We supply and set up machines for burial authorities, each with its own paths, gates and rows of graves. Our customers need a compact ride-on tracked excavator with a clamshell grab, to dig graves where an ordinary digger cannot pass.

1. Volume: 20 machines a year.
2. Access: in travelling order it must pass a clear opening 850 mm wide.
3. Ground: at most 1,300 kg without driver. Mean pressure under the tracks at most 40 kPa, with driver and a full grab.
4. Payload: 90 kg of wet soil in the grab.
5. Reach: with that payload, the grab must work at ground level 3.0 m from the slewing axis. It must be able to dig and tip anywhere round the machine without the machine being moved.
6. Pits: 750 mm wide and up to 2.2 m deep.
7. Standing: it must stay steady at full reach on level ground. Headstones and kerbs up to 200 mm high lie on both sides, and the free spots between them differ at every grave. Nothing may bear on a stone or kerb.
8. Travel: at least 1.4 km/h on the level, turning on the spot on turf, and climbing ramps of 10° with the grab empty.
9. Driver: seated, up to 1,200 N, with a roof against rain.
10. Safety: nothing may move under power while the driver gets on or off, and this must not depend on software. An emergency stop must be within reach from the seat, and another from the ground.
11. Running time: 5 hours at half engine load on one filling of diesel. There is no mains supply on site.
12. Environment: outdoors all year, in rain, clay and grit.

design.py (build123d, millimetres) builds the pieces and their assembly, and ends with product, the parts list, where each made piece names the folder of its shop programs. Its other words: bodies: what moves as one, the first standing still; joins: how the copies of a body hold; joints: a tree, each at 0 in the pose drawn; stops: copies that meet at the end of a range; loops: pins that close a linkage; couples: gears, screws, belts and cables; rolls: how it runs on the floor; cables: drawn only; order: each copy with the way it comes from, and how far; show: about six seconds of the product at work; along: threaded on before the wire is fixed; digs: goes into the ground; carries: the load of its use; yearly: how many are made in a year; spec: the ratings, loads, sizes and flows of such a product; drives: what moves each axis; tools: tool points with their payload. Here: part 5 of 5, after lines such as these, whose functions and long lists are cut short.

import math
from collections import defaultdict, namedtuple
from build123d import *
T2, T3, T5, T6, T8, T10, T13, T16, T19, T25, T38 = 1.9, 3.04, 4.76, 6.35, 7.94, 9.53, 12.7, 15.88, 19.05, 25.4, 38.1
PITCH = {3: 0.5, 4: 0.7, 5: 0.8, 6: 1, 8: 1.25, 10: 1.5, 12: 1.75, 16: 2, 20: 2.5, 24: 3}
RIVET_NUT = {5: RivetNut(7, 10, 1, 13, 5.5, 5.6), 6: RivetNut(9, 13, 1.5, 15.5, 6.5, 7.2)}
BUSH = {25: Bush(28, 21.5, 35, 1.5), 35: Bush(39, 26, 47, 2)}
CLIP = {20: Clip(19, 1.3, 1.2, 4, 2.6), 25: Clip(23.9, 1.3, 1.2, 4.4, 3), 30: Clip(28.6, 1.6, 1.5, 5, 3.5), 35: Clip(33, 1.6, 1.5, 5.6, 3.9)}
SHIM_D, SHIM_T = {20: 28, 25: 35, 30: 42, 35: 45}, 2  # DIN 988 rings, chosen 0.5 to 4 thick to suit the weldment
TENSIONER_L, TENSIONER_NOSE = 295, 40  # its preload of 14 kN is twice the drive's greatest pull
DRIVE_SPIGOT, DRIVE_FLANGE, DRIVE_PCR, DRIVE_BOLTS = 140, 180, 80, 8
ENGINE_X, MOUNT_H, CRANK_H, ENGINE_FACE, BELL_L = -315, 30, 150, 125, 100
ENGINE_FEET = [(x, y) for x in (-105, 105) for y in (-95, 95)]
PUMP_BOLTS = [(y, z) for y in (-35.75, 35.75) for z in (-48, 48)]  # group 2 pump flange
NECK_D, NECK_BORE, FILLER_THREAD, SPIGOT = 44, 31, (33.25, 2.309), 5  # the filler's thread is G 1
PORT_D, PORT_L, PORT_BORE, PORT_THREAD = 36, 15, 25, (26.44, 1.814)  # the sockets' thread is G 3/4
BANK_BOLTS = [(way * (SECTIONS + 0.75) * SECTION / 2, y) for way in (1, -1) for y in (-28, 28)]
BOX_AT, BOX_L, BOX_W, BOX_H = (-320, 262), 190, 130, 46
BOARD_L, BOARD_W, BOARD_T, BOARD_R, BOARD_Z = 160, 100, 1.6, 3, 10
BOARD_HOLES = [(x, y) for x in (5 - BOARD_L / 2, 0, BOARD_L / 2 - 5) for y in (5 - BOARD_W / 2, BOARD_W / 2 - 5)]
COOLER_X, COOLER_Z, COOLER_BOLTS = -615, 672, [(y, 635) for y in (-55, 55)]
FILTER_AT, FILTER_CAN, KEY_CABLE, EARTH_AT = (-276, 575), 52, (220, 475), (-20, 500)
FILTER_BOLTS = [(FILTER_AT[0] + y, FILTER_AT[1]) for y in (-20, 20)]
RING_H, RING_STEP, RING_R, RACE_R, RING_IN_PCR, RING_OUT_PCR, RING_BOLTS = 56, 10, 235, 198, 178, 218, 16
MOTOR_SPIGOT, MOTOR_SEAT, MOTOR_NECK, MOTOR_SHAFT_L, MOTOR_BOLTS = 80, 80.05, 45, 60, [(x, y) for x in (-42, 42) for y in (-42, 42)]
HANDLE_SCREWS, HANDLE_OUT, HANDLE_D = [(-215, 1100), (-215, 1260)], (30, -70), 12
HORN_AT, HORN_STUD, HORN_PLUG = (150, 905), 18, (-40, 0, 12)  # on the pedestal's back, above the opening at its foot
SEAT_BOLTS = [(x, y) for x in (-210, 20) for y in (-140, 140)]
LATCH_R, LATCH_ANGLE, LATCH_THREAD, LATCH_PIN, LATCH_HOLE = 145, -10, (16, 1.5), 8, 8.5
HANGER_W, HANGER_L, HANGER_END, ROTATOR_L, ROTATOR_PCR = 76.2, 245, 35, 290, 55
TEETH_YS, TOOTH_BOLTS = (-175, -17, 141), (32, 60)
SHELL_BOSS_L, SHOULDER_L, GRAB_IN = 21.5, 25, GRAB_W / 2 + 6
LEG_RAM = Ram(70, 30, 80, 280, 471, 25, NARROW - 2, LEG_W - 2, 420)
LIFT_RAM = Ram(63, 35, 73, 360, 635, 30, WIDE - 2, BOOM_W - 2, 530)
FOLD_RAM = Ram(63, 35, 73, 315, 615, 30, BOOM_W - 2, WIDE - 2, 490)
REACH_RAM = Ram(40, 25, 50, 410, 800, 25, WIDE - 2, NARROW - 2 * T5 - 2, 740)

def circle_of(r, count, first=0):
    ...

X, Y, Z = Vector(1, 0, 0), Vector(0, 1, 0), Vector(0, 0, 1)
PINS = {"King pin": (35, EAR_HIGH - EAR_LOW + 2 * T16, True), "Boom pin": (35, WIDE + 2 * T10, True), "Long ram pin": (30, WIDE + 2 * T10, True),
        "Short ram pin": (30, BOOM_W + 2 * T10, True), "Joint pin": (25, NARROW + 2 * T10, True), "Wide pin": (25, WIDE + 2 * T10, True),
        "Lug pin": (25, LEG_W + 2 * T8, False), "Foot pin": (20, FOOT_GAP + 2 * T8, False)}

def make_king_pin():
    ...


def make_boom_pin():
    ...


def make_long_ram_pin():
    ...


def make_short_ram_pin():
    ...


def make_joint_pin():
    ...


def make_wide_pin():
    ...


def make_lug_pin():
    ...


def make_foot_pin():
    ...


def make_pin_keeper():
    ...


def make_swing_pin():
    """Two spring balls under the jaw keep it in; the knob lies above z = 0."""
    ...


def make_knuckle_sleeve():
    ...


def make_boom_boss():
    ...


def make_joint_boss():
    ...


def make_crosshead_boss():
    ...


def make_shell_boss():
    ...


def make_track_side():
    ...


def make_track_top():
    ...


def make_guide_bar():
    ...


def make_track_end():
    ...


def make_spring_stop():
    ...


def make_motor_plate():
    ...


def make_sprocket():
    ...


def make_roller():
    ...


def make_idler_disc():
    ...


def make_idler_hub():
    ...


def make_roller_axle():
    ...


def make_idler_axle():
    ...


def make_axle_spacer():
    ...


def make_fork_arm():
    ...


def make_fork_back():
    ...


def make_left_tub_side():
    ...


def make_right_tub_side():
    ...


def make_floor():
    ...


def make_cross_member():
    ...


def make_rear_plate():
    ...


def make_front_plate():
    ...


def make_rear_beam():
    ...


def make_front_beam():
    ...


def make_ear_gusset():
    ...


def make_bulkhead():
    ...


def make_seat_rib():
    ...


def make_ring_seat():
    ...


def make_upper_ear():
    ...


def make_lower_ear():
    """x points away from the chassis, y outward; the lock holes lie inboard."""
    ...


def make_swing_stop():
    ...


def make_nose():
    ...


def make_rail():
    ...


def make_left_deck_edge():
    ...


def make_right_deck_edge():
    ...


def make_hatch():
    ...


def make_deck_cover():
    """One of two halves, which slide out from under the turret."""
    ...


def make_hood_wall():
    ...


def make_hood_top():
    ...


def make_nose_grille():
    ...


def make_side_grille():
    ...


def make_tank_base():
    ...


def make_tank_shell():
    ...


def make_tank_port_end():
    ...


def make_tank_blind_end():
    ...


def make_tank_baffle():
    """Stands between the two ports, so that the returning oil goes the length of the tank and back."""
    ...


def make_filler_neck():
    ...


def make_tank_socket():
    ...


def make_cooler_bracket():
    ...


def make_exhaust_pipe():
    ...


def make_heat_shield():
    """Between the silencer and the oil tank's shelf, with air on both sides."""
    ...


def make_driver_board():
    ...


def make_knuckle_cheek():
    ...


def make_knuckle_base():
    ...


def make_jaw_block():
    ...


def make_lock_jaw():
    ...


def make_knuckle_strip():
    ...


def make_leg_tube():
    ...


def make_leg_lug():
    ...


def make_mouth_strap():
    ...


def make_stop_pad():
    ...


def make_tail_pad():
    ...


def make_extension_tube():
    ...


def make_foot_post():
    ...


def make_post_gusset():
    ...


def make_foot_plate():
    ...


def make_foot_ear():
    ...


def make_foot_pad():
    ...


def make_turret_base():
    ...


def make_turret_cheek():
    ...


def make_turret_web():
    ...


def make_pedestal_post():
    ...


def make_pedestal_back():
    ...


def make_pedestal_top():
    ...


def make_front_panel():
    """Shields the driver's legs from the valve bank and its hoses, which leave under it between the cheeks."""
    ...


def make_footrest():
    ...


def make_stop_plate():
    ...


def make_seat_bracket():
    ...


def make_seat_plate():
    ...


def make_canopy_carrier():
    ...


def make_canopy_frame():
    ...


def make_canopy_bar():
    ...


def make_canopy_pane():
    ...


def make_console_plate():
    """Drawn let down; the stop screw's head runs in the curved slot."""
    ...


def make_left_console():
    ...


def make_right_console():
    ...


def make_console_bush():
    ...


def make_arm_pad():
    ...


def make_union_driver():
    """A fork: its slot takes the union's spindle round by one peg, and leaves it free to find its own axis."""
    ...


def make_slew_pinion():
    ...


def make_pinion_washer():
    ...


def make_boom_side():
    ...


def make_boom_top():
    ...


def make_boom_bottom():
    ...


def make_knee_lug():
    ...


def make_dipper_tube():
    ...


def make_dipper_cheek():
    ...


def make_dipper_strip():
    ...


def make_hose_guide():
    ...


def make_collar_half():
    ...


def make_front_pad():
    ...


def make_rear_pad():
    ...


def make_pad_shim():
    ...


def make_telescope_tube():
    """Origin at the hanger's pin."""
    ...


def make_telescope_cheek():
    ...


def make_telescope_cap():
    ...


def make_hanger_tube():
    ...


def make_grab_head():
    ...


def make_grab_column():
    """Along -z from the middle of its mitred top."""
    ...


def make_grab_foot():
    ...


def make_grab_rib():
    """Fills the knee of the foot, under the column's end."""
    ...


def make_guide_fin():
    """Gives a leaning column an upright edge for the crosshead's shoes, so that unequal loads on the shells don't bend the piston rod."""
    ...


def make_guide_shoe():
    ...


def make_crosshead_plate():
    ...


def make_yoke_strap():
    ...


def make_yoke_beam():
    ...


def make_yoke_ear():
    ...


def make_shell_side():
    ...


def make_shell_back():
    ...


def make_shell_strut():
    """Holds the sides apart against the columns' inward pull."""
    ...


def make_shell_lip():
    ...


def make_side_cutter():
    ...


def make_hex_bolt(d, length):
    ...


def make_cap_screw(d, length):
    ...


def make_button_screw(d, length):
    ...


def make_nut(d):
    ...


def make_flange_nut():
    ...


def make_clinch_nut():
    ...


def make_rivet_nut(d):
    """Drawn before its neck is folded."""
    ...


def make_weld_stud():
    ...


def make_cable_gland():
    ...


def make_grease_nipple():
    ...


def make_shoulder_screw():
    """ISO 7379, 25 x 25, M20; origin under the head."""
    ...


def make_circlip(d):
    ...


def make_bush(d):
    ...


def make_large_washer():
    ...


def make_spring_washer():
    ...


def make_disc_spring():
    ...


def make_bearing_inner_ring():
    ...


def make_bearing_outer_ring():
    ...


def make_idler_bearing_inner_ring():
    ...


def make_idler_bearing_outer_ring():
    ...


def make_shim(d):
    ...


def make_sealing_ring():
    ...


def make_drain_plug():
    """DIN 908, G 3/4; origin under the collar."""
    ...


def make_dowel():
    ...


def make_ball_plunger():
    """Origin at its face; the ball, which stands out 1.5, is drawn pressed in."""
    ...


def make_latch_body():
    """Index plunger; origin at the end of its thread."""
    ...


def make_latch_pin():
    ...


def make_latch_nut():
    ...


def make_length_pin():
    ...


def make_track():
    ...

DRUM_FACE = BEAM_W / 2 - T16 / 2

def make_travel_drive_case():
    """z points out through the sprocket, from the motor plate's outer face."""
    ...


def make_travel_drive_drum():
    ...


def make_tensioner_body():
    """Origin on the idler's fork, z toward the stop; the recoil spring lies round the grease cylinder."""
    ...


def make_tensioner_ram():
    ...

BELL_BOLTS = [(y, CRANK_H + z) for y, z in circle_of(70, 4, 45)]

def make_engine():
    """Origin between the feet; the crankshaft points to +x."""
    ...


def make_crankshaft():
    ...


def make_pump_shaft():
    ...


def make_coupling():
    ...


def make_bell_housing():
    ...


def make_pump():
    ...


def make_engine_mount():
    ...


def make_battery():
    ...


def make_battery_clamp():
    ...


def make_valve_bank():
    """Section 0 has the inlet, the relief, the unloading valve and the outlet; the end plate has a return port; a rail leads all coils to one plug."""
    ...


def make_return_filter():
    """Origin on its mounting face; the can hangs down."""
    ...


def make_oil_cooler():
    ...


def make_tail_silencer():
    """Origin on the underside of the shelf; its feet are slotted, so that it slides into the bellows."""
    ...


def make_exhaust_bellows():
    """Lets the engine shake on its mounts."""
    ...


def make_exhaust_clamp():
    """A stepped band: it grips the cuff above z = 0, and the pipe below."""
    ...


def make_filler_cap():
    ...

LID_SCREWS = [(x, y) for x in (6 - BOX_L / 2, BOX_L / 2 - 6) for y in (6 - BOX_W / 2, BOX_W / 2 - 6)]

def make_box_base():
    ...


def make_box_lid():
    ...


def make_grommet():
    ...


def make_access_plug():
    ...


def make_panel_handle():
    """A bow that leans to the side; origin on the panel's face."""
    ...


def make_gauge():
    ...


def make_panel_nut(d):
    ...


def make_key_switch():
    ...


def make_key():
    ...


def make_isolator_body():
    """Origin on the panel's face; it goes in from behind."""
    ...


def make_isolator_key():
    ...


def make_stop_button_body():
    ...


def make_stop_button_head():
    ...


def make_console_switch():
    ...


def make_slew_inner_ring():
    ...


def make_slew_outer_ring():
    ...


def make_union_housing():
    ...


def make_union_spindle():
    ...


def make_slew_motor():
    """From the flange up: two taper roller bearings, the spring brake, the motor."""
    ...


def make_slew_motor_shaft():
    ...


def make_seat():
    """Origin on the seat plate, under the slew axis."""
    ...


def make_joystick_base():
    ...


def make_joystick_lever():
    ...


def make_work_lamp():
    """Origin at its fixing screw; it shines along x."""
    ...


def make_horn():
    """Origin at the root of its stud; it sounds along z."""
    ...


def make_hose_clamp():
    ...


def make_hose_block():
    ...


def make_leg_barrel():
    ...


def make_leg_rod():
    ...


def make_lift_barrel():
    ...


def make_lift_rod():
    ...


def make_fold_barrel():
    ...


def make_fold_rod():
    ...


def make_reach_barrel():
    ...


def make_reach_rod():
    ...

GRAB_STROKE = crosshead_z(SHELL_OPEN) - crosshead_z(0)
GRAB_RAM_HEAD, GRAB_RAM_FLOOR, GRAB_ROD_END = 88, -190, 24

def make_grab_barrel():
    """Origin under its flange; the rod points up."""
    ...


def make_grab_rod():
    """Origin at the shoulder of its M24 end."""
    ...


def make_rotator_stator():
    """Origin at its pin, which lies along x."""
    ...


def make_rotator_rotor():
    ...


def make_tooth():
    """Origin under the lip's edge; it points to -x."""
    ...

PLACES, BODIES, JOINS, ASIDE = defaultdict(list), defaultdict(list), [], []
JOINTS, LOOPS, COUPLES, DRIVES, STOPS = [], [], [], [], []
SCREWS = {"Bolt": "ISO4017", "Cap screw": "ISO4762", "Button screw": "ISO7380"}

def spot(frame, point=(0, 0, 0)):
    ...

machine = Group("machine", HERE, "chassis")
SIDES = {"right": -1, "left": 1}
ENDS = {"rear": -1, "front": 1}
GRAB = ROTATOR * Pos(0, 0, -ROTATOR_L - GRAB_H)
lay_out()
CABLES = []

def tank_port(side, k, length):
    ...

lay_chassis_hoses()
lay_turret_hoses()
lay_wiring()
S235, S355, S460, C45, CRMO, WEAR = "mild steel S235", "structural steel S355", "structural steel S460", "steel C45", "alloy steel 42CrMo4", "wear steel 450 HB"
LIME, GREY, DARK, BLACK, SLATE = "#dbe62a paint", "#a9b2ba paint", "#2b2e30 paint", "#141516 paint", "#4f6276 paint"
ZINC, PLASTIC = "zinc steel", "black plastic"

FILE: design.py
MADE = [
    (CRMO, ZINC, [*PINS, "Swing pin"]),
    (C45, BLACK, ["Roller"]),
    (WEAR, BLACK, ["Sprocket"]),
    (C45, ZINC, ["Roller axle", "Idler axle", "Console bush"]),
    (S235, ZINC, ["Axle spacer", "Pad shim", "Heat shield"]),
    (CRMO, "blackened steel", ["Slew pinion"]),
    (S235, BLACK, ["Guide bar", "Cross member", "Seat plate", "Telescope cap", "Cooler bracket", "Union driver", "Pinion washer",
                   "Tank base", "Tank shell", "Tank port end", "Tank blind end", "Tank baffle", "Filler neck", "Tank socket", "Exhaust pipe"]),
    (S355, BLACK, ["Idler disc", "Idler hub", "Track side", "Track top", "Track end", "Fork arm", "Fork back", "Spring stop", "Motor plate", "Turret base", "Turret cheek", "Turret web", "Seat bracket", "Telescope tube", "Telescope cheek", "Hanger tube", "Joint boss"]),
    (S355, DARK, ["Left tub side", "Right tub side"]),  # S355MC, the grade for cold folding
    (S235, DARK, ["Nose grille", "Swing stop", "Dark pin keeper", "Jaw block"]),
    (S355, DARK, ["Floor", "Rear plate", "Rear beam", "Front plate", "Front beam", "Bulkhead", "Seat rib", "Ring seat", "Upper ear", "Lower ear", "Ear gusset",
                  "Knuckle base", "Lock jaw", "Knuckle sleeve", "Knuckle strip", "Knuckle cheek"]),
    (S235, LIME, ["Nose", "Hood wall", "Hood top", "Lime pin keeper"]),
    (S355, LIME, ["Leg tube", "Leg lug", "Mouth strap", "Stop pad", "Dipper tube", "Dipper cheek", "Dipper strip"]),
    (S235, GREY, ["Rail", "Left deck edge", "Right deck edge", "Hatch", "Deck cover", "Side grille", "Pedestal post", "Pedestal back", "Pedestal top", "Front panel", "Footrest",
                  "Stop plate", "Canopy carrier", "Canopy frame", "Canopy bar", "Shell back", "Shell strut", "Hose guide", "Grey pin keeper"]),
    (S460, GREY, ["Extension tube"]),
    (S355, GREY, ["Tail pad", "Foot post", "Post gusset", "Foot plate", "Foot ear", "Console plate", "Boom side", "Boom top", "Boom bottom", "Boom boss", "Knee lug",
                  "Grab head", "Grab column", "Grab foot", "Grab rib", "Guide fin", "Guide shoe", "Crosshead plate", "Crosshead boss", "Yoke strap", "Yoke beam", "Yoke ear", "Shell side", "Shell boss"]),
    (WEAR, GREY, ["Shell lip", "Side cutter"]),
    (S235, SLATE, ["Collar half"]),
    ("PA6", "white plastic", ["Front pad", "Rear pad"]),
    ("PA12", "#b4bdc4 plastic", ["Left console", "Right console"]),
    ("PC", "clear", ["Canopy pane"]),
    ("rubber NR", "#3a3a3a rubber", ["Foot pad"]),
    ("foam", "black foam", ["Arm pad"]),
    ("FR4", "green", ["Driver board"]),
]


def thread(d, start, way, length, male=False, pitch=None):
    return {"male": male, "d": d, "pitch": pitch or PITCH[d], "from": list(start), "to": list(Vector(start) + way * length)}


def tapped(d, spots, z, depth):
    """Tapped holes that run from height z along the unit's axis."""
    return [thread(d, (*p, z), Z, depth) for p in spots]


def unit(name, material, **parts):
    """A unit as sold. Each of its pieces: finish, grams, and its threads if it has any."""
    return {piece.replace("_", " "): {"bought": name, "material": material, "finish": finish, "grams": grams, **({"threads": sum(threads, [])} if threads else {})}
            for piece, (finish, grams, *threads) in parts.items()}


def ram_unit(kind, ram, barrel, piston):
    name = f"hydraulic cylinder {ram.bore}/{ram.rod} x {ram.stroke} with load-holding valve, bronze-bushed eyes for {ram.pin} mm pins, 250 bar"
    return unit(name, "steel", **{f"{kind}_barrel": (BLACK, barrel), f"{kind}_rod": ("chrome", piston)})


BOUGHT = {
    **unit("rubber track 180 x 72 x 39 with steel cords and cores", "rubber", Track=("#262626 rubber", 27000)),
    **unit("planetary travel drive with orbital motor and brake, 365 cm3 a turn, 870 N m at 170 bar", "steel",
           Travel_drive_case=(BLACK, 11000, tapped(10, circle_of(DRIVE_PCR, DRIVE_BOLTS, 22.5), 0, 18)),
           Travel_drive_drum=(BLACK, 7000, tapped(10, circle_of(DRIVE_PCR, DRIVE_BOLTS), DRUM_FACE, -16))),
    **unit("track tensioner, grease ram with recoil spring, preloaded to 14 kN", "steel",
           Tensioner_body=(BLACK, 3900, [thread(16, (0, 0, TENSIONER_L), Z, T13 + 20, True)]), Tensioner_ram=("chrome", 480, tapped(12, [(0, 0)], 0, 24))),
    **unit("air-cooled diesel engine 9.5 kW at 3000 rpm, 12 V starter, 25 A alternator with regulator, stop solenoid, fuel lift pump and filter", "aluminium",
           Engine=("#8c9094 paint", 55000, tapped(8, ENGINE_FEET, 0, 22), [thread(8, (ENGINE_FACE, *p), -X, 18) for p in BELL_BOLTS]), Crankshaft=("steel", 380)),
    **unit("rubber engine mount 40 x 30 M8, two studs 18 mm", "steel and rubber", Engine_mount=("black", 90, [thread(8, (0, 0, 0), -Z, 18, True), thread(8, (0, 0, MOUNT_H), Z, 18, True)])),
    **unit("jaw coupling 56, keyed bores 25 and 18, 60 N m", "steel", Coupling=("steel", 1100)),
    **unit("bell housing, engine to group 2 pump", "aluminium", Bell_housing=("aluminium", 1300, [thread(8, (BELL_L, *p), -X, 16) for p in PUMP_BOLTS])),
    **unit("gear pump group 2, 9.2 cm3, 250 bar", "aluminium", Pump=("aluminium", 2600), Pump_shaft=("steel", 200)),
    **unit("proportional valve bank, inlet with 170 bar relief, unloader and carry-over, 6 sections, 12 V 1.5 A coils, 40 l/min, 210 bar", "cast iron", Valve_bank=(BLACK, 17000, tapped(8, BANK_BOLTS, 0, 16))),
    **unit("return filter 10 micron, 60 l/min, with spin-on can", "aluminium", Return_filter=("white paint", 1100, [thread(8, (0, y - FILTER_AT[0], 0), X, 16) for y, _ in FILTER_BOLTS])),
    **unit("oil cooler 3 kW with fan 12 V 60 W", "aluminium", Oil_cooler=(BLACK, 3500, tapped(8, [(0, y) for y, _ in COOLER_BOLTS], 0, 15))),
    **unit("oval tail silencer 92 x 50 x 230", "stainless steel", Tail_silencer=("stainless steel", 1300)),
    **unit("exhaust bellows for 28.6 pipe, 101 long, with cuffs", "stainless steel", Exhaust_bellows=("stainless steel", 110)),
    **unit("stepped exhaust band clamp for lap joints, 32 to 28.6, with bolt", "stainless steel", Exhaust_clamp=("stainless steel", 45)),
    **unit("screw plug DIN 908 G 3/4, hexagon socket 12", "steel", Drain_plug=(ZINC, 80, [thread(PORT_THREAD[0], (0, 0, 0), -Z, 16, True, PORT_THREAD[1])])),
    **unit("sealing ring DIN 7603 A 27 x 32 x 2", "copper", Sealing_ring=("copper", 4)),
    **unit("starter battery 12 V 50 Ah, lead-acid, size L1, with 40 A and 150 A terminal fuses", "PP", Battery=(PLASTIC, 12500)),
    **unit("battery hold-down clamp for B13 foot, 160 long", "steel", Battery_clamp=(ZINC, 125)),
    **unit("filler cap G 1 with breather and dipstick", "PA6", Filler_cap=(PLASTIC, 80, [thread(FILLER_THREAD[0], (0, 0, 0), -Z, 14, True, FILLER_THREAD[1])])),
    **unit("die-cast enclosure 190 x 130 x 49, IP67, with eight cable glands", "aluminium",
           Box_base=("aluminium", 620, tapped(4, LID_SCREWS, BOX_H, -12), tapped(3, BOARD_HOLES, BOARD_Z, -8)), Box_lid=("aluminium", 200)),
    **unit("pressure gauge 63 mm, 250 bar, back entry M20 x 1.5, with panel nut", "stainless steel",
           Gauge=("stainless steel", 210, [thread(20, (0, 0, 0), -Z, 22, True, 1.5)]), Gauge_nut=("brass", 8, [thread(20, (0, 0, 0), Z, 4, False, 1.5)])),
    **unit("key switch 22 mm, off, run and start, 12 V 30 A", "zinc", Key_switch=(PLASTIC, 60, [thread(22, (0, 0, 0), -Z, 14, True, 1.5)]), Key=("nickel", 15)),
    **unit("battery isolator switch 12 V 150 A, 1000 A for 10 s, IP67, stem M22 x 1.5, two M8 studs", "PA6",
           Isolator_body=(PLASTIC, 160, [thread(22, (0, 0, -T3), Z, 12, True, 1.5)]), Isolator_key=("red plastic", 6)),
    **unit("emergency stop button 22 mm, 40 mm head, twist release, 2 NC, 10 A", "PA6",
           Stop_button_body=(PLASTIC, 42, [thread(22, (0, 0, 0), -Z, 14, True, 1.5)]), Stop_button_head=("red plastic", 14)),
    **unit("panel nut M22 x 1.5, hexagon 27", "brass", Switch_nut=("nickel", 8, [thread(22, (0, 0, 0), Z, 4, False, 1.5)])),
    **unit("index plunger M16 x 1.5, pin 8, spring-loaded, with knob", "steel",
           Latch_body=("blackened steel", 45, [thread(LATCH_THREAD[0], (0, 0, 0), Z, 26, True, LATCH_THREAD[1])]), Latch_pin=(PLASTIC, 30)),
    **unit("thin nut M16 x 1.5, ISO 8675", "steel", Latch_nut=("blackened steel", 18, [thread(LATCH_THREAD[0], (0, 0, 0), Z, 8, False, LATCH_THREAD[1])])),
    **unit("inductive proximity switch M12 x 1, flush, PNP, 12 V 200 mA", "brass", Console_switch=("nickel", 25, [thread(12, (0, 0, -0.5), -Z, 45, True, 1)])),
    **unit("panel nut M12 x 1, hexagon 17", "brass", Lock_nut=("nickel", 4, [thread(12, (0, 0, 0), Z, 4, False, 1)])),
    **unit("slewing ring, four-point ball bearing with lip seals, 470 outside, 62 inner teeth of module 5", "steel",
           Slew_inner_ring=("blackened steel", 12500), Slew_outer_ring=("blackened steel", 16000, tapped(12, circle_of(RING_OUT_PCR, RING_BOLTS, 11.25), RING_H, -24))),
    **unit("rotary union, 2 ways, 250 bar, with drive peg and 9-way slip ring 12 V 15 A", "steel",
           Union_housing=(BLACK, 3600), Union_spindle=("steel", 3600)),
    **unit("orbital slew motor 200 cm3, 400 N m, with cross-port relief, spring-applied disc brake 500 N m, and splined shaft in taper rollers for 20 kN", "cast iron",
           Slew_motor=(BLACK, 11000), Slew_motor_shaft=("steel", 1100, tapped(8, [(0, 0)], -MOTOR_SHAFT_L, 20))),
    **unit("machine seat, vinyl on a steel pan, with presence switch 12 V 2 A that closes under the driver's weight, two-pole plug", "steel and foam", Seat=(PLASTIC, 8000, tapped(8, SEAT_BOLTS, 0, 20))),
    **unit("joystick, two axes, two thumb rockers and a mode button, spring-centred, CAN, 12 V", "PA6", Joystick_base=(PLASTIC, 180), Joystick_lever=(PLASTIC, 120)),
    **unit("LED work lamp 12 V 18 W with bracket", "aluminium", Work_lamp=(BLACK, 650)),
    **unit("disc horn 90 mm, 12 V 36 W, 110 dB(A) at 2 m, stud M8, two-pole plug", "steel", Horn=(BLACK, 280, [thread(8, (0, 0, 0), -Z, HORN_STUD, True)])),
    **unit("cable grommet for a 64 hole in 6 mm plate", "rubber EPDM", Grommet=("black rubber", 22)),
    **unit("blanking plug for a 25 hole", "rubber EPDM", Access_plug=("black rubber", 9)),
    **unit("angled bow handle, 160 between its M6 holes", "steel", Panel_handle=(BLACK, 300, [thread(6, (0, *p), X, 14) for p in HANDLE_SCREWS])),
    **unit("hose clamp for four hoses of 12 mm", "PP", Hose_block=(PLASTIC, 32)),
    **unit("hose clamp for six hoses of 12 mm", "PP", Hose_clamp=(PLASTIC, 40)),
    **ram_unit("Leg", LEG_RAM, 6600, 3400), **ram_unit("Lift", LIFT_RAM, 7400, 5600), **ram_unit("Fold", FOLD_RAM, 6900, 5500), **ram_unit("Reach", REACH_RAM, 5600, 3400),
    **unit("hydraulic cylinder 63/35 x 180 with head flange and check valve, rod end M24, 250 bar", "steel",
           Grab_barrel=(GREY, 5200), Grab_rod=("chrome", 3000, [thread(24, (0, 0, 0), Z, GRAB_ROD_END, True)])),
    **unit("grab rotator 1 t, hydraulic vane motor, endless, 420 N m, with two oil passages", "steel",
           Rotator_stator=(BLACK, 11000), Rotator_rotor=(BLACK, 5000, tapped(10, circle_of(ROTATOR_PCR, 4, 45), -ROTATOR_L, 16))),
    **unit("bolt-on bucket tooth, forged, 2 x M10", "hardened steel", Tooth=(DARK, 430, tapped(10, [(x, 0) for x in TOOTH_BOLTS], 0, -16))),
    **unit("shoulder screw 25 x 25, M20, ISO 7379, 12.9", "steel", Shoulder_screw=("blackened steel", 280, [thread(20, (0, 0, -SHOULDER_L), -Z, 27, True)])),
    **unit("detent pin 16 x 80 with ring, stainless", "stainless steel 304", Length_pin=("stainless steel", 174)),
    **unit("press-in ball plunger 6 x 7", "stainless steel", Ball_plunger=("stainless steel", 1)),
    **unit("hardened dowel pin ISO 8734 16 m6 x 30", "hardened steel", Dowel=("steel", 47)),
    **unit("double-row ball bearing 3204-2RS, 20 x 47 x 20.6, static rating 12 kN", "steel", Idler_bearing_inner_ring=("steel", 50), Idler_bearing_outer_ring=("steel", 110)),
    **unit("weld stud M6 x 12, ISO 13918 PT, steel 4.8, copper plated", S235, Weld_stud=("copper plated steel", 2.3, [thread(6, (0, 0, 2), Z, 10, True)])),
    **unit("serrated flange nut M6, class 8, zinc plated, DIN 6923", "steel, class 8", Flange_nut=(ZINC, 3.8, tapped(6, [(0, 0)], 0, 6))),
    **unit("large or penny washer ISO7093 M5, 15 x 1, zinc steel", "mild steel", Large_washer=(ZINC, 1.2)),
    **unit("spring lock washer M8, DIN 127 B, 8.1 x 14.8 x 2", ZINC, Spring_washer=(ZINC, 1.6)),
    **unit("disc spring 31.5 x 16.3 x 1.25 to DIN 2093, set to 1750 N", "spring steel", Disc_spring=("blackened spring steel", 5.6)),
    **unit("cone-head grease nipple M10 x 1, hexagon 11", ZINC, Grease_nipple=(ZINC, 6.5, [thread(10, (0, 0, 0), -Z, 5.5, True, 1)])),
    "Clinch nut": {"bought": "CLINCH M6"}, "Cable gland": {"bought": "GLAND M16"},
    "Bearing inner ring": {"bought": "BEARING 6204"}, "Bearing outer ring": {"bought": "BEARING 6204"},
}
for d, size in RIVET_NUT.items():
    BOUGHT |= unit(f"blind rivet nut M{d}, flat head, sheet 0.5-3, steel", ZINC, **{f"Rivet_nut_M{d}": (ZINC, {5: 2, 6: 4.3}[d], tapped(d, [(0, 0)], size.high - size.length, size.thread))})
for d, size in BUSH.items():
    BOUGHT |= unit(f"flanged composite bush {d} x {size.seat} x {size.length}, flange {size.flange}", "steel with bronze and POM lining, for grease", **{f"Bush_{d}": ("tin-plated steel", {25: 24, 35: 55}[d])})
for d, clip in CLIP.items():
    BOUGHT |= unit(f"shaft circlip DIN 471 {d} x {clip.thick}, groove {clip.groove} x {clip.slot}", "spring steel", **{f"Circlip_{d}": ("blackened spring steel", round(d * d / 300, 1))})
    BOUGHT[f"Circlip {d}"]["flexible"] = True
    BOUGHT |= unit(f"shim ring DIN 988 {d} x {SHIM_D[d]} x {SHIM_T}", "steel", **{f"Shim_{d}": ("steel", round((SHIM_D[d] ** 2 - d * d) / 81, 1))})
for piece in PLACES:
    kind, _, size = piece.rpartition(" M")
    if kind in SCREWS or kind == "Nut":
        BOUGHT[piece] = {"bought": f"{SCREWS.get(kind, 'ISO4035' if size == '20' else 'ISO10511')} M{size}"}

PIECES = {name: {"folder": name.lower().replace(" ", "_"), "material": material, "finish": finish} for material, finish, names in MADE for name in names} | BOUGHT
for paint in ("Dark", "Grey", "Lime"):
    PIECES[f"{paint} pin keeper"]["folder"] = "pin_keeper"


def copies(name, shape):
    return [shape.moved(place) for place in PLACES[name]]


def pose(boom, dipper, **others):
    """The grab hangs plumb, whatever the boom and the dipper do."""
    return {"boom": boom, "dipper": dipper, "hanger": -boom - dipper, **others}


LEGS = [f"{end} {side}" for end in ENDS for side in SIDES]
SHOW = [
    {"move": pose(5, 0, telescope=20), "seconds": 0.4},
    {"move": {"grab": round(GRAB_STROKE, 1)}, "seconds": 0.8},
    {"move": pose(14, 22, telescope=150), "seconds": 0.9},
    {"move": {"slew": -70, "rotator": 90}, "seconds": 1.1},
    {"move": {"grab": 0}, "seconds": 0.6},
    {"move": pose(18, -12, telescope=-150, slew=-90, rotator=0) | {f"{leg} {axis}": to for leg in LEGS for axis, to in (("lift", 50), ("swing", 0))}, "seconds": 1.3},
    # With its legs up it travels only with the boom drawn in over the hood
    {"move": {"roll": -600}, "seconds": 1.2},
]

if __name__ == "__main__":
    assembly = Compound(children=[
        *copies("Floor", make_floor()),  # Floor
        *copies("Right tub side", make_right_tub_side()),  # Right tub side
        *copies("Left tub side", make_left_tub_side()),  # Left tub side
        *copies("Cross member", make_cross_member()),  # Cross member
        *copies("Rear plate", make_rear_plate()),  # Rear plate
        *copies("Front plate", make_front_plate()),  # Front plate
        *copies("Bulkhead", make_bulkhead()),  # Bulkhead
        *copies("Seat rib", make_seat_rib()),  # Seat rib
        *copies("Ring seat", make_ring_seat()),  # Ring seat
        *copies("Track top", make_track_top()),  # Track top
        *copies("Track side", make_track_side()),  # Track side
        *copies("Guide bar", make_guide_bar()),  # Guide bar
        *copies("Spring stop", make_spring_stop()),  # Spring stop
        *copies("Track end", make_track_end()),  # Track end
        *copies("Motor plate", make_motor_plate()),  # Motor plate
        *copies("Lower ear", make_lower_ear()),  # Lower ear
        *copies("Upper ear", make_upper_ear()),  # Upper ear
        *copies("Swing stop", make_swing_stop()),  # Swing stop
        *copies("Rear beam", make_rear_beam()),  # Rear beam
        *copies("Front beam", make_front_beam()),  # Front beam
        *copies("Ear gusset", make_ear_gusset()),  # Ear gusset
        *copies("Dark pin keeper", make_pin_keeper()),  # Dark pin keeper
        *copies("Grey pin keeper", make_pin_keeper()),  # Grey pin keeper
        *copies("Lime pin keeper", make_pin_keeper()),  # Lime pin keeper
        *copies("Nose", make_nose()),  # Nose
        *copies("Rail", make_rail()),  # Rail
        *copies("Fork back", make_fork_back()),  # Fork back
        *copies("Fork arm", make_fork_arm()),  # Fork arm
        *copies("Idler hub", make_idler_hub()),  # Idler hub
        *copies("Idler disc", make_idler_disc()),  # Idler disc
        *copies("Idler axle", make_idler_axle()),  # Idler axle
        *copies("Axle spacer", make_axle_spacer()),  # Axle spacer
        *copies("Roller", make_roller()),  # Roller
        *copies("Roller axle", make_roller_axle()),  # Roller axle
        *copies("Sprocket", make_sprocket()),  # Sprocket
        *copies("Driver board", make_driver_board()),  # Driver board
        *copies("Tank base", make_tank_base()),  # Tank base
        *copies("Tank shell", make_tank_shell()),  # Tank shell
        *copies("Tank port end", make_tank_port_end()),  # Tank port end
        *copies("Tank blind end", make_tank_blind_end()),  # Tank blind end
        *copies("Tank baffle", make_tank_baffle()),  # Tank baffle
        *copies("Tank socket", make_tank_socket()),  # Tank socket
        *copies("Filler neck", make_filler_neck()),  # Filler neck
        *copies("Cooler bracket", make_cooler_bracket()),  # Cooler bracket
        *copies("Exhaust pipe", make_exhaust_pipe()),  # Exhaust pipe
        *copies("Heat shield", make_heat_shield()),  # Heat shield
        *copies("Right deck edge", make_right_deck_edge()),  # Right deck edge
        *copies("Deck cover", make_deck_cover()),  # Deck cover
        *copies("Left deck edge", make_left_deck_edge()),  # Left deck edge
        *copies("Hatch", make_hatch()),  # Hatch
        *copies("Hood wall", make_hood_wall()),  # Hood wall
        *copies("Hood top", make_hood_top()),  # Hood top
        *copies("Nose grille", make_nose_grille()),  # Nose grille
        *copies("Side grille", make_side_grille()),  # Side grille
        *copies("Knuckle base", make_knuckle_base()),  # Knuckle base
        *copies("Knuckle sleeve", make_knuckle_sleeve()),  # Knuckle sleeve
        *copies("Knuckle strip", make_knuckle_strip()),  # Knuckle strip
        *copies("Knuckle cheek", make_knuckle_cheek()),  # Knuckle cheek
        *copies("Jaw block", make_jaw_block()),  # Jaw block
        *copies("Lock jaw", make_lock_jaw()),  # Lock jaw
        *copies("King pin", make_king_pin()),  # King pin
        *copies("Swing pin", make_swing_pin()),  # Swing pin
        *copies("Leg tube", make_leg_tube()),  # Leg tube
        *copies("Joint boss", make_joint_boss()),  # Joint boss
        *copies("Leg lug", make_leg_lug()),  # Leg lug
        *copies("Mouth strap", make_mouth_strap()),  # Mouth strap
        *copies("Stop pad", make_stop_pad()),  # Stop pad
        *copies("Tail pad", make_tail_pad()),  # Tail pad
        *copies("Joint pin", make_joint_pin()),  # Joint pin
        *copies("Lug pin", make_lug_pin()),  # Lug pin
        *copies("Extension tube", make_extension_tube()),  # Extension tube
        *copies("Foot post", make_foot_post()),  # Foot post
        *copies("Post gusset", make_post_gusset()),  # Post gusset
        *copies("Foot plate", make_foot_plate()),  # Foot plate
        *copies("Foot ear", make_foot_ear()),  # Foot ear
        *copies("Foot pad", make_foot_pad()),  # Foot pad
        *copies("Foot pin", make_foot_pin()),  # Foot pin

        *copies("Turret base", make_turret_base()),  # Turret base
        *copies("Turret web", make_turret_web()),  # Turret web
        *copies("Turret cheek", make_turret_cheek()),  # Turret cheek
        *copies("Pedestal post", make_pedestal_post()),  # Pedestal post
        *copies("Pedestal back", make_pedestal_back()),  # Pedestal back
        *copies("Pedestal top", make_pedestal_top()),  # Pedestal top
        *copies("Seat plate", make_seat_plate()),  # Seat plate
        *copies("Seat bracket", make_seat_bracket()),  # Seat bracket
        *copies("Canopy carrier", make_canopy_carrier()),  # Canopy carrier
        *copies("Slew pinion", make_slew_pinion()),  # Slew pinion
        *copies("Pinion washer", make_pinion_washer()),  # Pinion washer
        *copies("Union driver", make_union_driver()),  # Union driver
        *copies("Front panel", make_front_panel()),  # Front panel
        *copies("Footrest", make_footrest()),  # Footrest
        *copies("Stop plate", make_stop_plate()),  # Stop plate
        *copies("Console plate", make_console_plate()),  # Console plate
        *copies("Console bush", make_console_bush()),  # Console bush
        *copies("Right console", make_right_console()),  # Right console
        *copies("Arm pad", make_arm_pad()),  # Arm pad
        *copies("Left console", make_left_console()),  # Left console
        *copies("Canopy frame", make_canopy_frame()),  # Canopy frame
        *copies("Canopy bar", make_canopy_bar()),  # Canopy bar
        *copies("Canopy pane", make_canopy_pane()),  # Canopy pane
        *copies("Boom side", make_boom_side()),  # Boom side
        *copies("Boom top", make_boom_top()),  # Boom top
        *copies("Boom bottom", make_boom_bottom()),  # Boom bottom
        *copies("Boom boss", make_boom_boss()),  # Boom boss
        *copies("Knee lug", make_knee_lug()),  # Knee lug
        *copies("Boom pin", make_boom_pin()),  # Boom pin
        *copies("Long ram pin", make_long_ram_pin()),  # Long ram pin
        *copies("Short ram pin", make_short_ram_pin()),  # Short ram pin
        *copies("Dipper tube", make_dipper_tube()),  # Dipper tube
        *copies("Dipper cheek", make_dipper_cheek()),  # Dipper cheek
        *copies("Dipper strip", make_dipper_strip()),  # Dipper strip
        *copies("Hose guide", make_hose_guide()),  # Hose guide
        *copies("Wide pin", make_wide_pin()),  # Wide pin
        *copies("Telescope tube", make_telescope_tube()),  # Telescope tube
        *copies("Telescope cap", make_telescope_cap()),  # Telescope cap
        *copies("Telescope cheek", make_telescope_cheek()),  # Telescope cheek
        *copies("Rear pad", make_rear_pad()),  # Rear pad
        *copies("Pad shim", make_pad_shim()),  # Pad shim
        *copies("Front pad", make_front_pad()),  # Front pad
        *copies("Collar half", make_collar_half()),  # Collar half
        *copies("Hanger tube", make_hanger_tube()),  # Hanger tube
        *copies("Grab head", make_grab_head()),  # Grab head
        *copies("Grab column", make_grab_column()),  # Grab column
        *copies("Grab foot", make_grab_foot()),  # Grab foot
        *copies("Grab rib", make_grab_rib()),  # Grab rib
        *copies("Guide fin", make_guide_fin()),  # Guide fin
        *copies("Guide shoe", make_guide_shoe()),  # Guide shoe
        *copies("Crosshead plate", make_crosshead_plate()),  # Crosshead plate
        *copies("Crosshead boss", make_crosshead_boss()),  # Crosshead boss
        *copies("Shell back", make_shell_back()),  # Shell back
        *copies("Shell lip", make_shell_lip()),  # Shell lip
        *copies("Shell side", make_shell_side()),  # Shell side
        *copies("Shell strut", make_shell_strut()),  # Shell strut
        *copies("Side cutter", make_side_cutter()),  # Side cutter
        *copies("Shell boss", make_shell_boss()),  # Shell boss
        *copies("Yoke beam", make_yoke_beam()),  # Yoke beam
        *copies("Yoke ear", make_yoke_ear()),  # Yoke ear
        *copies("Yoke strap", make_yoke_strap()),  # Yoke strap
        *copies("Clinch nut", make_clinch_nut()),  # Clinch nut
        *copies("Weld stud", make_weld_stud()),  # Weld stud
        *copies("Tensioner body", make_tensioner_body()),  # Tensioner body
        *copies("Tensioner ram", make_tensioner_ram()),  # Tensioner ram
        *copies("Bolt M12x30", make_hex_bolt(12, 30)),  # Bolt M12x30
        *copies("Bearing inner ring", make_bearing_inner_ring()),  # Bearing inner ring
        *copies("Bearing outer ring", make_bearing_outer_ring()),  # Bearing outer ring
        *copies("Idler bearing inner ring", make_idler_bearing_inner_ring()),  # Idler bearing inner ring
        *copies("Idler bearing outer ring", make_idler_bearing_outer_ring()),  # Idler bearing outer ring
        *copies("Bolt M10x25", make_hex_bolt(10, 25)),  # Bolt M10x25
        *copies("Nut M16", make_nut(16)),  # Nut M16
        *copies("Bolt M10x20", make_hex_bolt(10, 20)),  # Bolt M10x20
        *copies("Travel drive case", make_travel_drive_case()),  # Travel drive case
        *copies("Travel drive drum", make_travel_drive_drum()),  # Travel drive drum
        *copies("Cap screw M10x30", make_cap_screw(10, 30)),  # Cap screw M10x30
        *copies("Track", make_track()),  # Track
        *copies("Valve bank", make_valve_bank()),  # Valve bank
        *copies("Bolt M8x20", make_hex_bolt(8, 20)),  # Bolt M8x20
        *copies("Battery", make_battery()),  # Battery
        *copies("Battery clamp", make_battery_clamp()),  # Battery clamp
        *copies("Cap screw M6x8", make_cap_screw(6, 8)),  # Cap screw M6x8
        *copies("Return filter", make_return_filter()),  # Return filter
        *copies("Bolt M8x30", make_hex_bolt(8, 30)),  # Bolt M8x30
        *copies("Cable gland", make_cable_gland()),  # Cable gland
        *copies("Engine", make_engine()),  # Engine
        *copies("Crankshaft", make_crankshaft()),  # Crankshaft
        *copies("Engine mount", make_engine_mount()),  # Engine mount
        *copies("Coupling", make_coupling()),  # Coupling
        *copies("Bell housing", make_bell_housing()),  # Bell housing
        *copies("Bolt M8x25", make_hex_bolt(8, 25)),  # Bolt M8x25
        *copies("Pump", make_pump()),  # Pump
        *copies("Pump shaft", make_pump_shaft()),  # Pump shaft
        *copies("Cap screw M8x30", make_cap_screw(8, 30)),  # Cap screw M8x30
        *copies("Nut M8", make_nut(8)),  # Nut M8
        *copies("Box base", make_box_base()),  # Box base
        *copies("Cap screw M3x8", make_cap_screw(3, 8)),  # Cap screw M3x8
        *copies("Box lid", make_box_lid()),  # Box lid
        *copies("Button screw M4x12", make_button_screw(4, 12)),  # Button screw M4x12
        *copies("Cap screw M6x16", make_cap_screw(6, 16)),  # Cap screw M6x16
        *copies("Nut M6", make_nut(6)),  # Nut M6
        *copies("Filler cap", make_filler_cap()),  # Filler cap
        *copies("Drain plug", make_drain_plug()),  # Drain plug
        *copies("Sealing ring", make_sealing_ring()),  # Sealing ring
        *copies("Tail silencer", make_tail_silencer()),  # Tail silencer
        *copies("Exhaust bellows", make_exhaust_bellows()),  # Exhaust bellows
        *copies("Exhaust clamp", make_exhaust_clamp()),  # Exhaust clamp
        *copies("Flange nut", make_flange_nut()),  # Flange nut
        *copies("Oil cooler", make_oil_cooler()),  # Oil cooler
        *copies("Bolt M8x16", make_hex_bolt(8, 16)),  # Bolt M8x16
        *copies("Gauge", make_gauge()),  # Gauge
        *copies("Gauge nut", make_panel_nut(20)),  # Gauge nut
        *copies("Key switch", make_key_switch()),  # Key switch
        *copies("Key", make_key()),  # Key
        *copies("Isolator body", make_isolator_body()),  # Isolator body
        *copies("Isolator key", make_isolator_key()),  # Isolator key
        *copies("Switch nut", make_panel_nut(22)),  # Switch nut
        *copies("Union housing", make_union_housing()),  # Union housing
        *copies("Union spindle", make_union_spindle()),  # Union spindle
        *copies("Cap screw M8x20", make_cap_screw(8, 20)),  # Cap screw M8x20
        *copies("Slew inner ring", make_slew_inner_ring()),  # Slew inner ring
        *copies("Slew outer ring", make_slew_outer_ring()),  # Slew outer ring
        *copies("Cap screw M12x50", make_cap_screw(12, 50)),  # Cap screw M12x50
        *copies("Cap screw M12x30", make_cap_screw(12, 30)),  # Cap screw M12x30
        *copies("Dowel", make_dowel()),  # Dowel
        *copies("Button screw M6x12", make_button_screw(6, 12)),  # Button screw M6x12
        *copies("Button screw M4x10", make_button_screw(4, 10)),  # Button screw M4x10
        *copies("Nut M4", make_nut(4)),  # Nut M4
        *copies("Bush 35", make_bush(35)),  # Bush 35
        *copies("Shim 35", make_shim(35)),  # Shim 35
        *copies("Circlip 35", make_circlip(35)),  # Circlip 35
        *copies("Bush 25", make_bush(25)),  # Bush 25
        *copies("Shim 25", make_shim(25)),  # Shim 25
        *copies("Circlip 25", make_circlip(25)),  # Circlip 25
        *copies("Leg barrel", make_leg_barrel()),  # Leg barrel
        *copies("Leg rod", make_leg_rod()),  # Leg rod
        *copies("Length pin", make_length_pin()),  # Length pin
        *copies("Ball plunger", make_ball_plunger()),  # Ball plunger
        *copies("Shim 20", make_shim(20)),  # Shim 20
        *copies("Circlip 20", make_circlip(20)),  # Circlip 20
        *copies("Rivet nut M6", make_rivet_nut(6)),  # Rivet nut M6
        *copies("Grommet", make_grommet()),  # Grommet
        *copies("Grease nipple", make_grease_nipple()),  # Grease nipple
        *copies("Slew motor", make_slew_motor()),  # Slew motor
        *copies("Slew motor shaft", make_slew_motor_shaft()),  # Slew motor shaft
        *copies("Spring washer", make_spring_washer()),  # Spring washer
        *copies("Bolt M12x40", make_hex_bolt(12, 40)),  # Bolt M12x40
        *copies("Access plug", make_access_plug()),  # Access plug
        *copies("Panel handle", make_panel_handle()),  # Panel handle
        *copies("Button screw M6x20", make_button_screw(6, 20)),  # Button screw M6x20
        *copies("Button screw M6x25", make_button_screw(6, 25)),  # Button screw M6x25
        *copies("Stop button body", make_stop_button_body()),  # Stop button body
        *copies("Stop button head", make_stop_button_head()),  # Stop button head
        *copies("Work lamp", make_work_lamp()),  # Work lamp
        *copies("Horn", make_horn()),  # Horn
        *copies("Bolt M8x12", make_hex_bolt(8, 12)),  # Bolt M8x12
        *copies("Seat", make_seat()),  # Seat
        *copies("Console switch", make_console_switch()),  # Console switch
        *copies("Lock nut", make_panel_nut(12)),  # Lock nut
        *copies("Cap screw M10x20", make_cap_screw(10, 20)),  # Cap screw M10x20
        *copies("Disc spring", make_disc_spring()),  # Disc spring
        *copies("Latch body", make_latch_body()),  # Latch body
        *copies("Latch pin", make_latch_pin()),  # Latch pin
        *copies("Latch nut", make_latch_nut()),  # Latch nut
        *copies("Bolt M10x30", make_hex_bolt(10, 30)),  # Bolt M10x30
        *copies("Nut M10", make_nut(10)),  # Nut M10
        *copies("Joystick base", make_joystick_base()),  # Joystick base
        *copies("Joystick lever", make_joystick_lever()),  # Joystick lever
        *copies("Cap screw M4x16", make_cap_screw(4, 16)),  # Cap screw M4x16
        *copies("Cap screw M4x12", make_cap_screw(4, 12)),  # Cap screw M4x12
        *copies("Rivet nut M5", make_rivet_nut(5)),  # Rivet nut M5
        *copies("Large washer", make_large_washer()),  # Large washer
        *copies("Button screw M5x20", make_button_screw(5, 20)),  # Button screw M5x20
        *copies("Bolt M6x40", make_hex_bolt(6, 40)),  # Bolt M6x40
        *copies("Hose clamp", make_hose_clamp()),  # Hose clamp
        *copies("Hose block", make_hose_block()),  # Hose block
        *copies("Bolt M6x35", make_hex_bolt(6, 35)),  # Bolt M6x35
        *copies("Bolt M6x55", make_hex_bolt(6, 55)),  # Bolt M6x55
        *copies("Bolt M6x30", make_hex_bolt(6, 30)),  # Bolt M6x30
        *copies("Lift barrel", make_lift_barrel()),  # Lift barrel
        *copies("Lift rod", make_lift_rod()),  # Lift rod
        *copies("Shim 30", make_shim(30)),  # Shim 30
        *copies("Circlip 30", make_circlip(30)),  # Circlip 30
        *copies("Reach barrel", make_reach_barrel()),  # Reach barrel
        *copies("Reach rod", make_reach_rod()),  # Reach rod
        *copies("Bolt M10x16", make_hex_bolt(10, 16)),  # Bolt M10x16
        *copies("Fold barrel", make_fold_barrel()),  # Fold barrel
        *copies("Fold rod", make_fold_rod()),  # Fold rod
        *copies("Rotator stator", make_rotator_stator()),  # Rotator stator
        *copies("Rotator rotor", make_rotator_rotor()),  # Rotator rotor
        *copies("Bolt M10x40", make_hex_bolt(10, 40)),  # Bolt M10x40
        *copies("Grab rod", make_grab_rod()),  # Grab rod
        *copies("Grab barrel", make_grab_barrel()),  # Grab barrel
        *copies("Cap screw M10x70", make_cap_screw(10, 70)),  # Cap screw M10x70
        *copies("Tooth", make_tooth()),  # Tooth
        *copies("Shoulder screw", make_shoulder_screw()),  # Shoulder screw
        *copies("Nut M20", make_nut(20)),  # Nut M20
    ])

product = {
    "name": "Tracked spider excavator with clamshell grab",
    "yearly": 20,
    "pieces": PIECES,
    "bodies": BODIES,
    "joins": JOINS,
    "joints": JOINTS,
    "stops": STOPS,
    "loops": LOOPS,
    "couples": COUPLES,
    "drives": DRIVES,
    "rolls": {"along": [1, 0, 0], "wheels": [[f"{name} track", f"Sprocket-{k}"] for k, name in enumerate(SIDES, 1)]},
    "tools": [{"on": "Grab head-1", "at": spot(GRAB, (0, 0, -100)), "payload_kg": 90}],
    "carries": [{"on": ["Seat-1"], "newtons": 1200}],
    "digs": [copy for body in ("outer shell", "inner shell") for copy in BODIES[body]],
    # Oil: diesel 9.5 kW, pump 26 l/min at 170 bar; lower valve bank (tracks, legs), on through the rotary union to the upper bank (slew, boom, dipper, telescope, rotator, grab).
    # The upper bank returns through the union, where the lower bank's return joins it; then cooler, filter, tank.
    # 12 V, 150 A: battery 50 Ah to the starter and the engine's earth by 10 mm cables; the 25 A alternator charges through the same cables.
    # The minus pole's only cable leads through the isolator to the earth bolt on the bulkhead, where the engine's and the lower board's earth leads meet it.
    # BAT, 33 A with every output of both boards on: the battery's 40 A fuse to J1 of the lower board, three poles of 12 A each way.
    # LINK, 15 A: BAT by F2 (20 A), J3 and two ways of the slip ring (also two for GND, and RUN, STOP, ARMED and CAN) to the upper board's J1 and J3.
    # +12V, 7 A, or 12 A while the engine is cranked: each board's own rail behind F1 (15 A). START, 10 A: J2's START poles pass on to the starter's solenoid.
    # RUN, 1 A: +12V through the key switch on the lower J2 and F3 (2 A); it feeds each board's 5 V, 0.1 A, and the joysticks.
    # STOP: RUN through both stop buttons in series (the driver's on the right console, and the one at the pedestal's foot), on the upper J4; it holds each board's relay K1.
    # ARMED: STOP through the seat's switch and both consoles' switches in series, on the upper J5 and J6; it holds each board's relay K2, as long as that board's controller allows it.
    # AUX, 6 A: +12V through K1 (16 A). Lower J8: output 14 the fuel solenoid, 1 A, and 15 the cooler's fan, 5 A. Upper J8: 15 the work lamp, 1.5 A, and 16 the horn, 3 A, which the left joystick's button sounds.
    # COIL, 10.5 A: BAT through F4 (15 A) and K2 (16 A). J7 and J8: outputs 1 to 12 the coils of a bank's six spools and 13 its inlet valve, 1.5 A each, by the bank's lead.
    # So a raised console or an empty seat centres all spools and closes all brakes without software, and a stop button stops the engine too.
    # Outputs switch the plus side: a lead that chafes to earth blows a fuse and moves nothing. The joysticks are on CAN, by the upper J5 and J6.
    # No axis has an encoder. The spring brakes of the travel and slew drives, and the cylinders' holding valves, are opened by the working pressure.
    "cables": CABLES,
    "order": ASIDE + machine.steps,
    "show": SHOW,
    "spec": {
        "grams": 1100000,
        "volts": 12,
        "flows": [{"of": liquid, "bar": 0.2, "in": list(tank_port(side, 1, -3)[1]), "out": list(tank_port(side, 0, -3)[1]), "bore": 19} for liquid, side in (("oil", -1), ("diesel", 1))],
    },
}
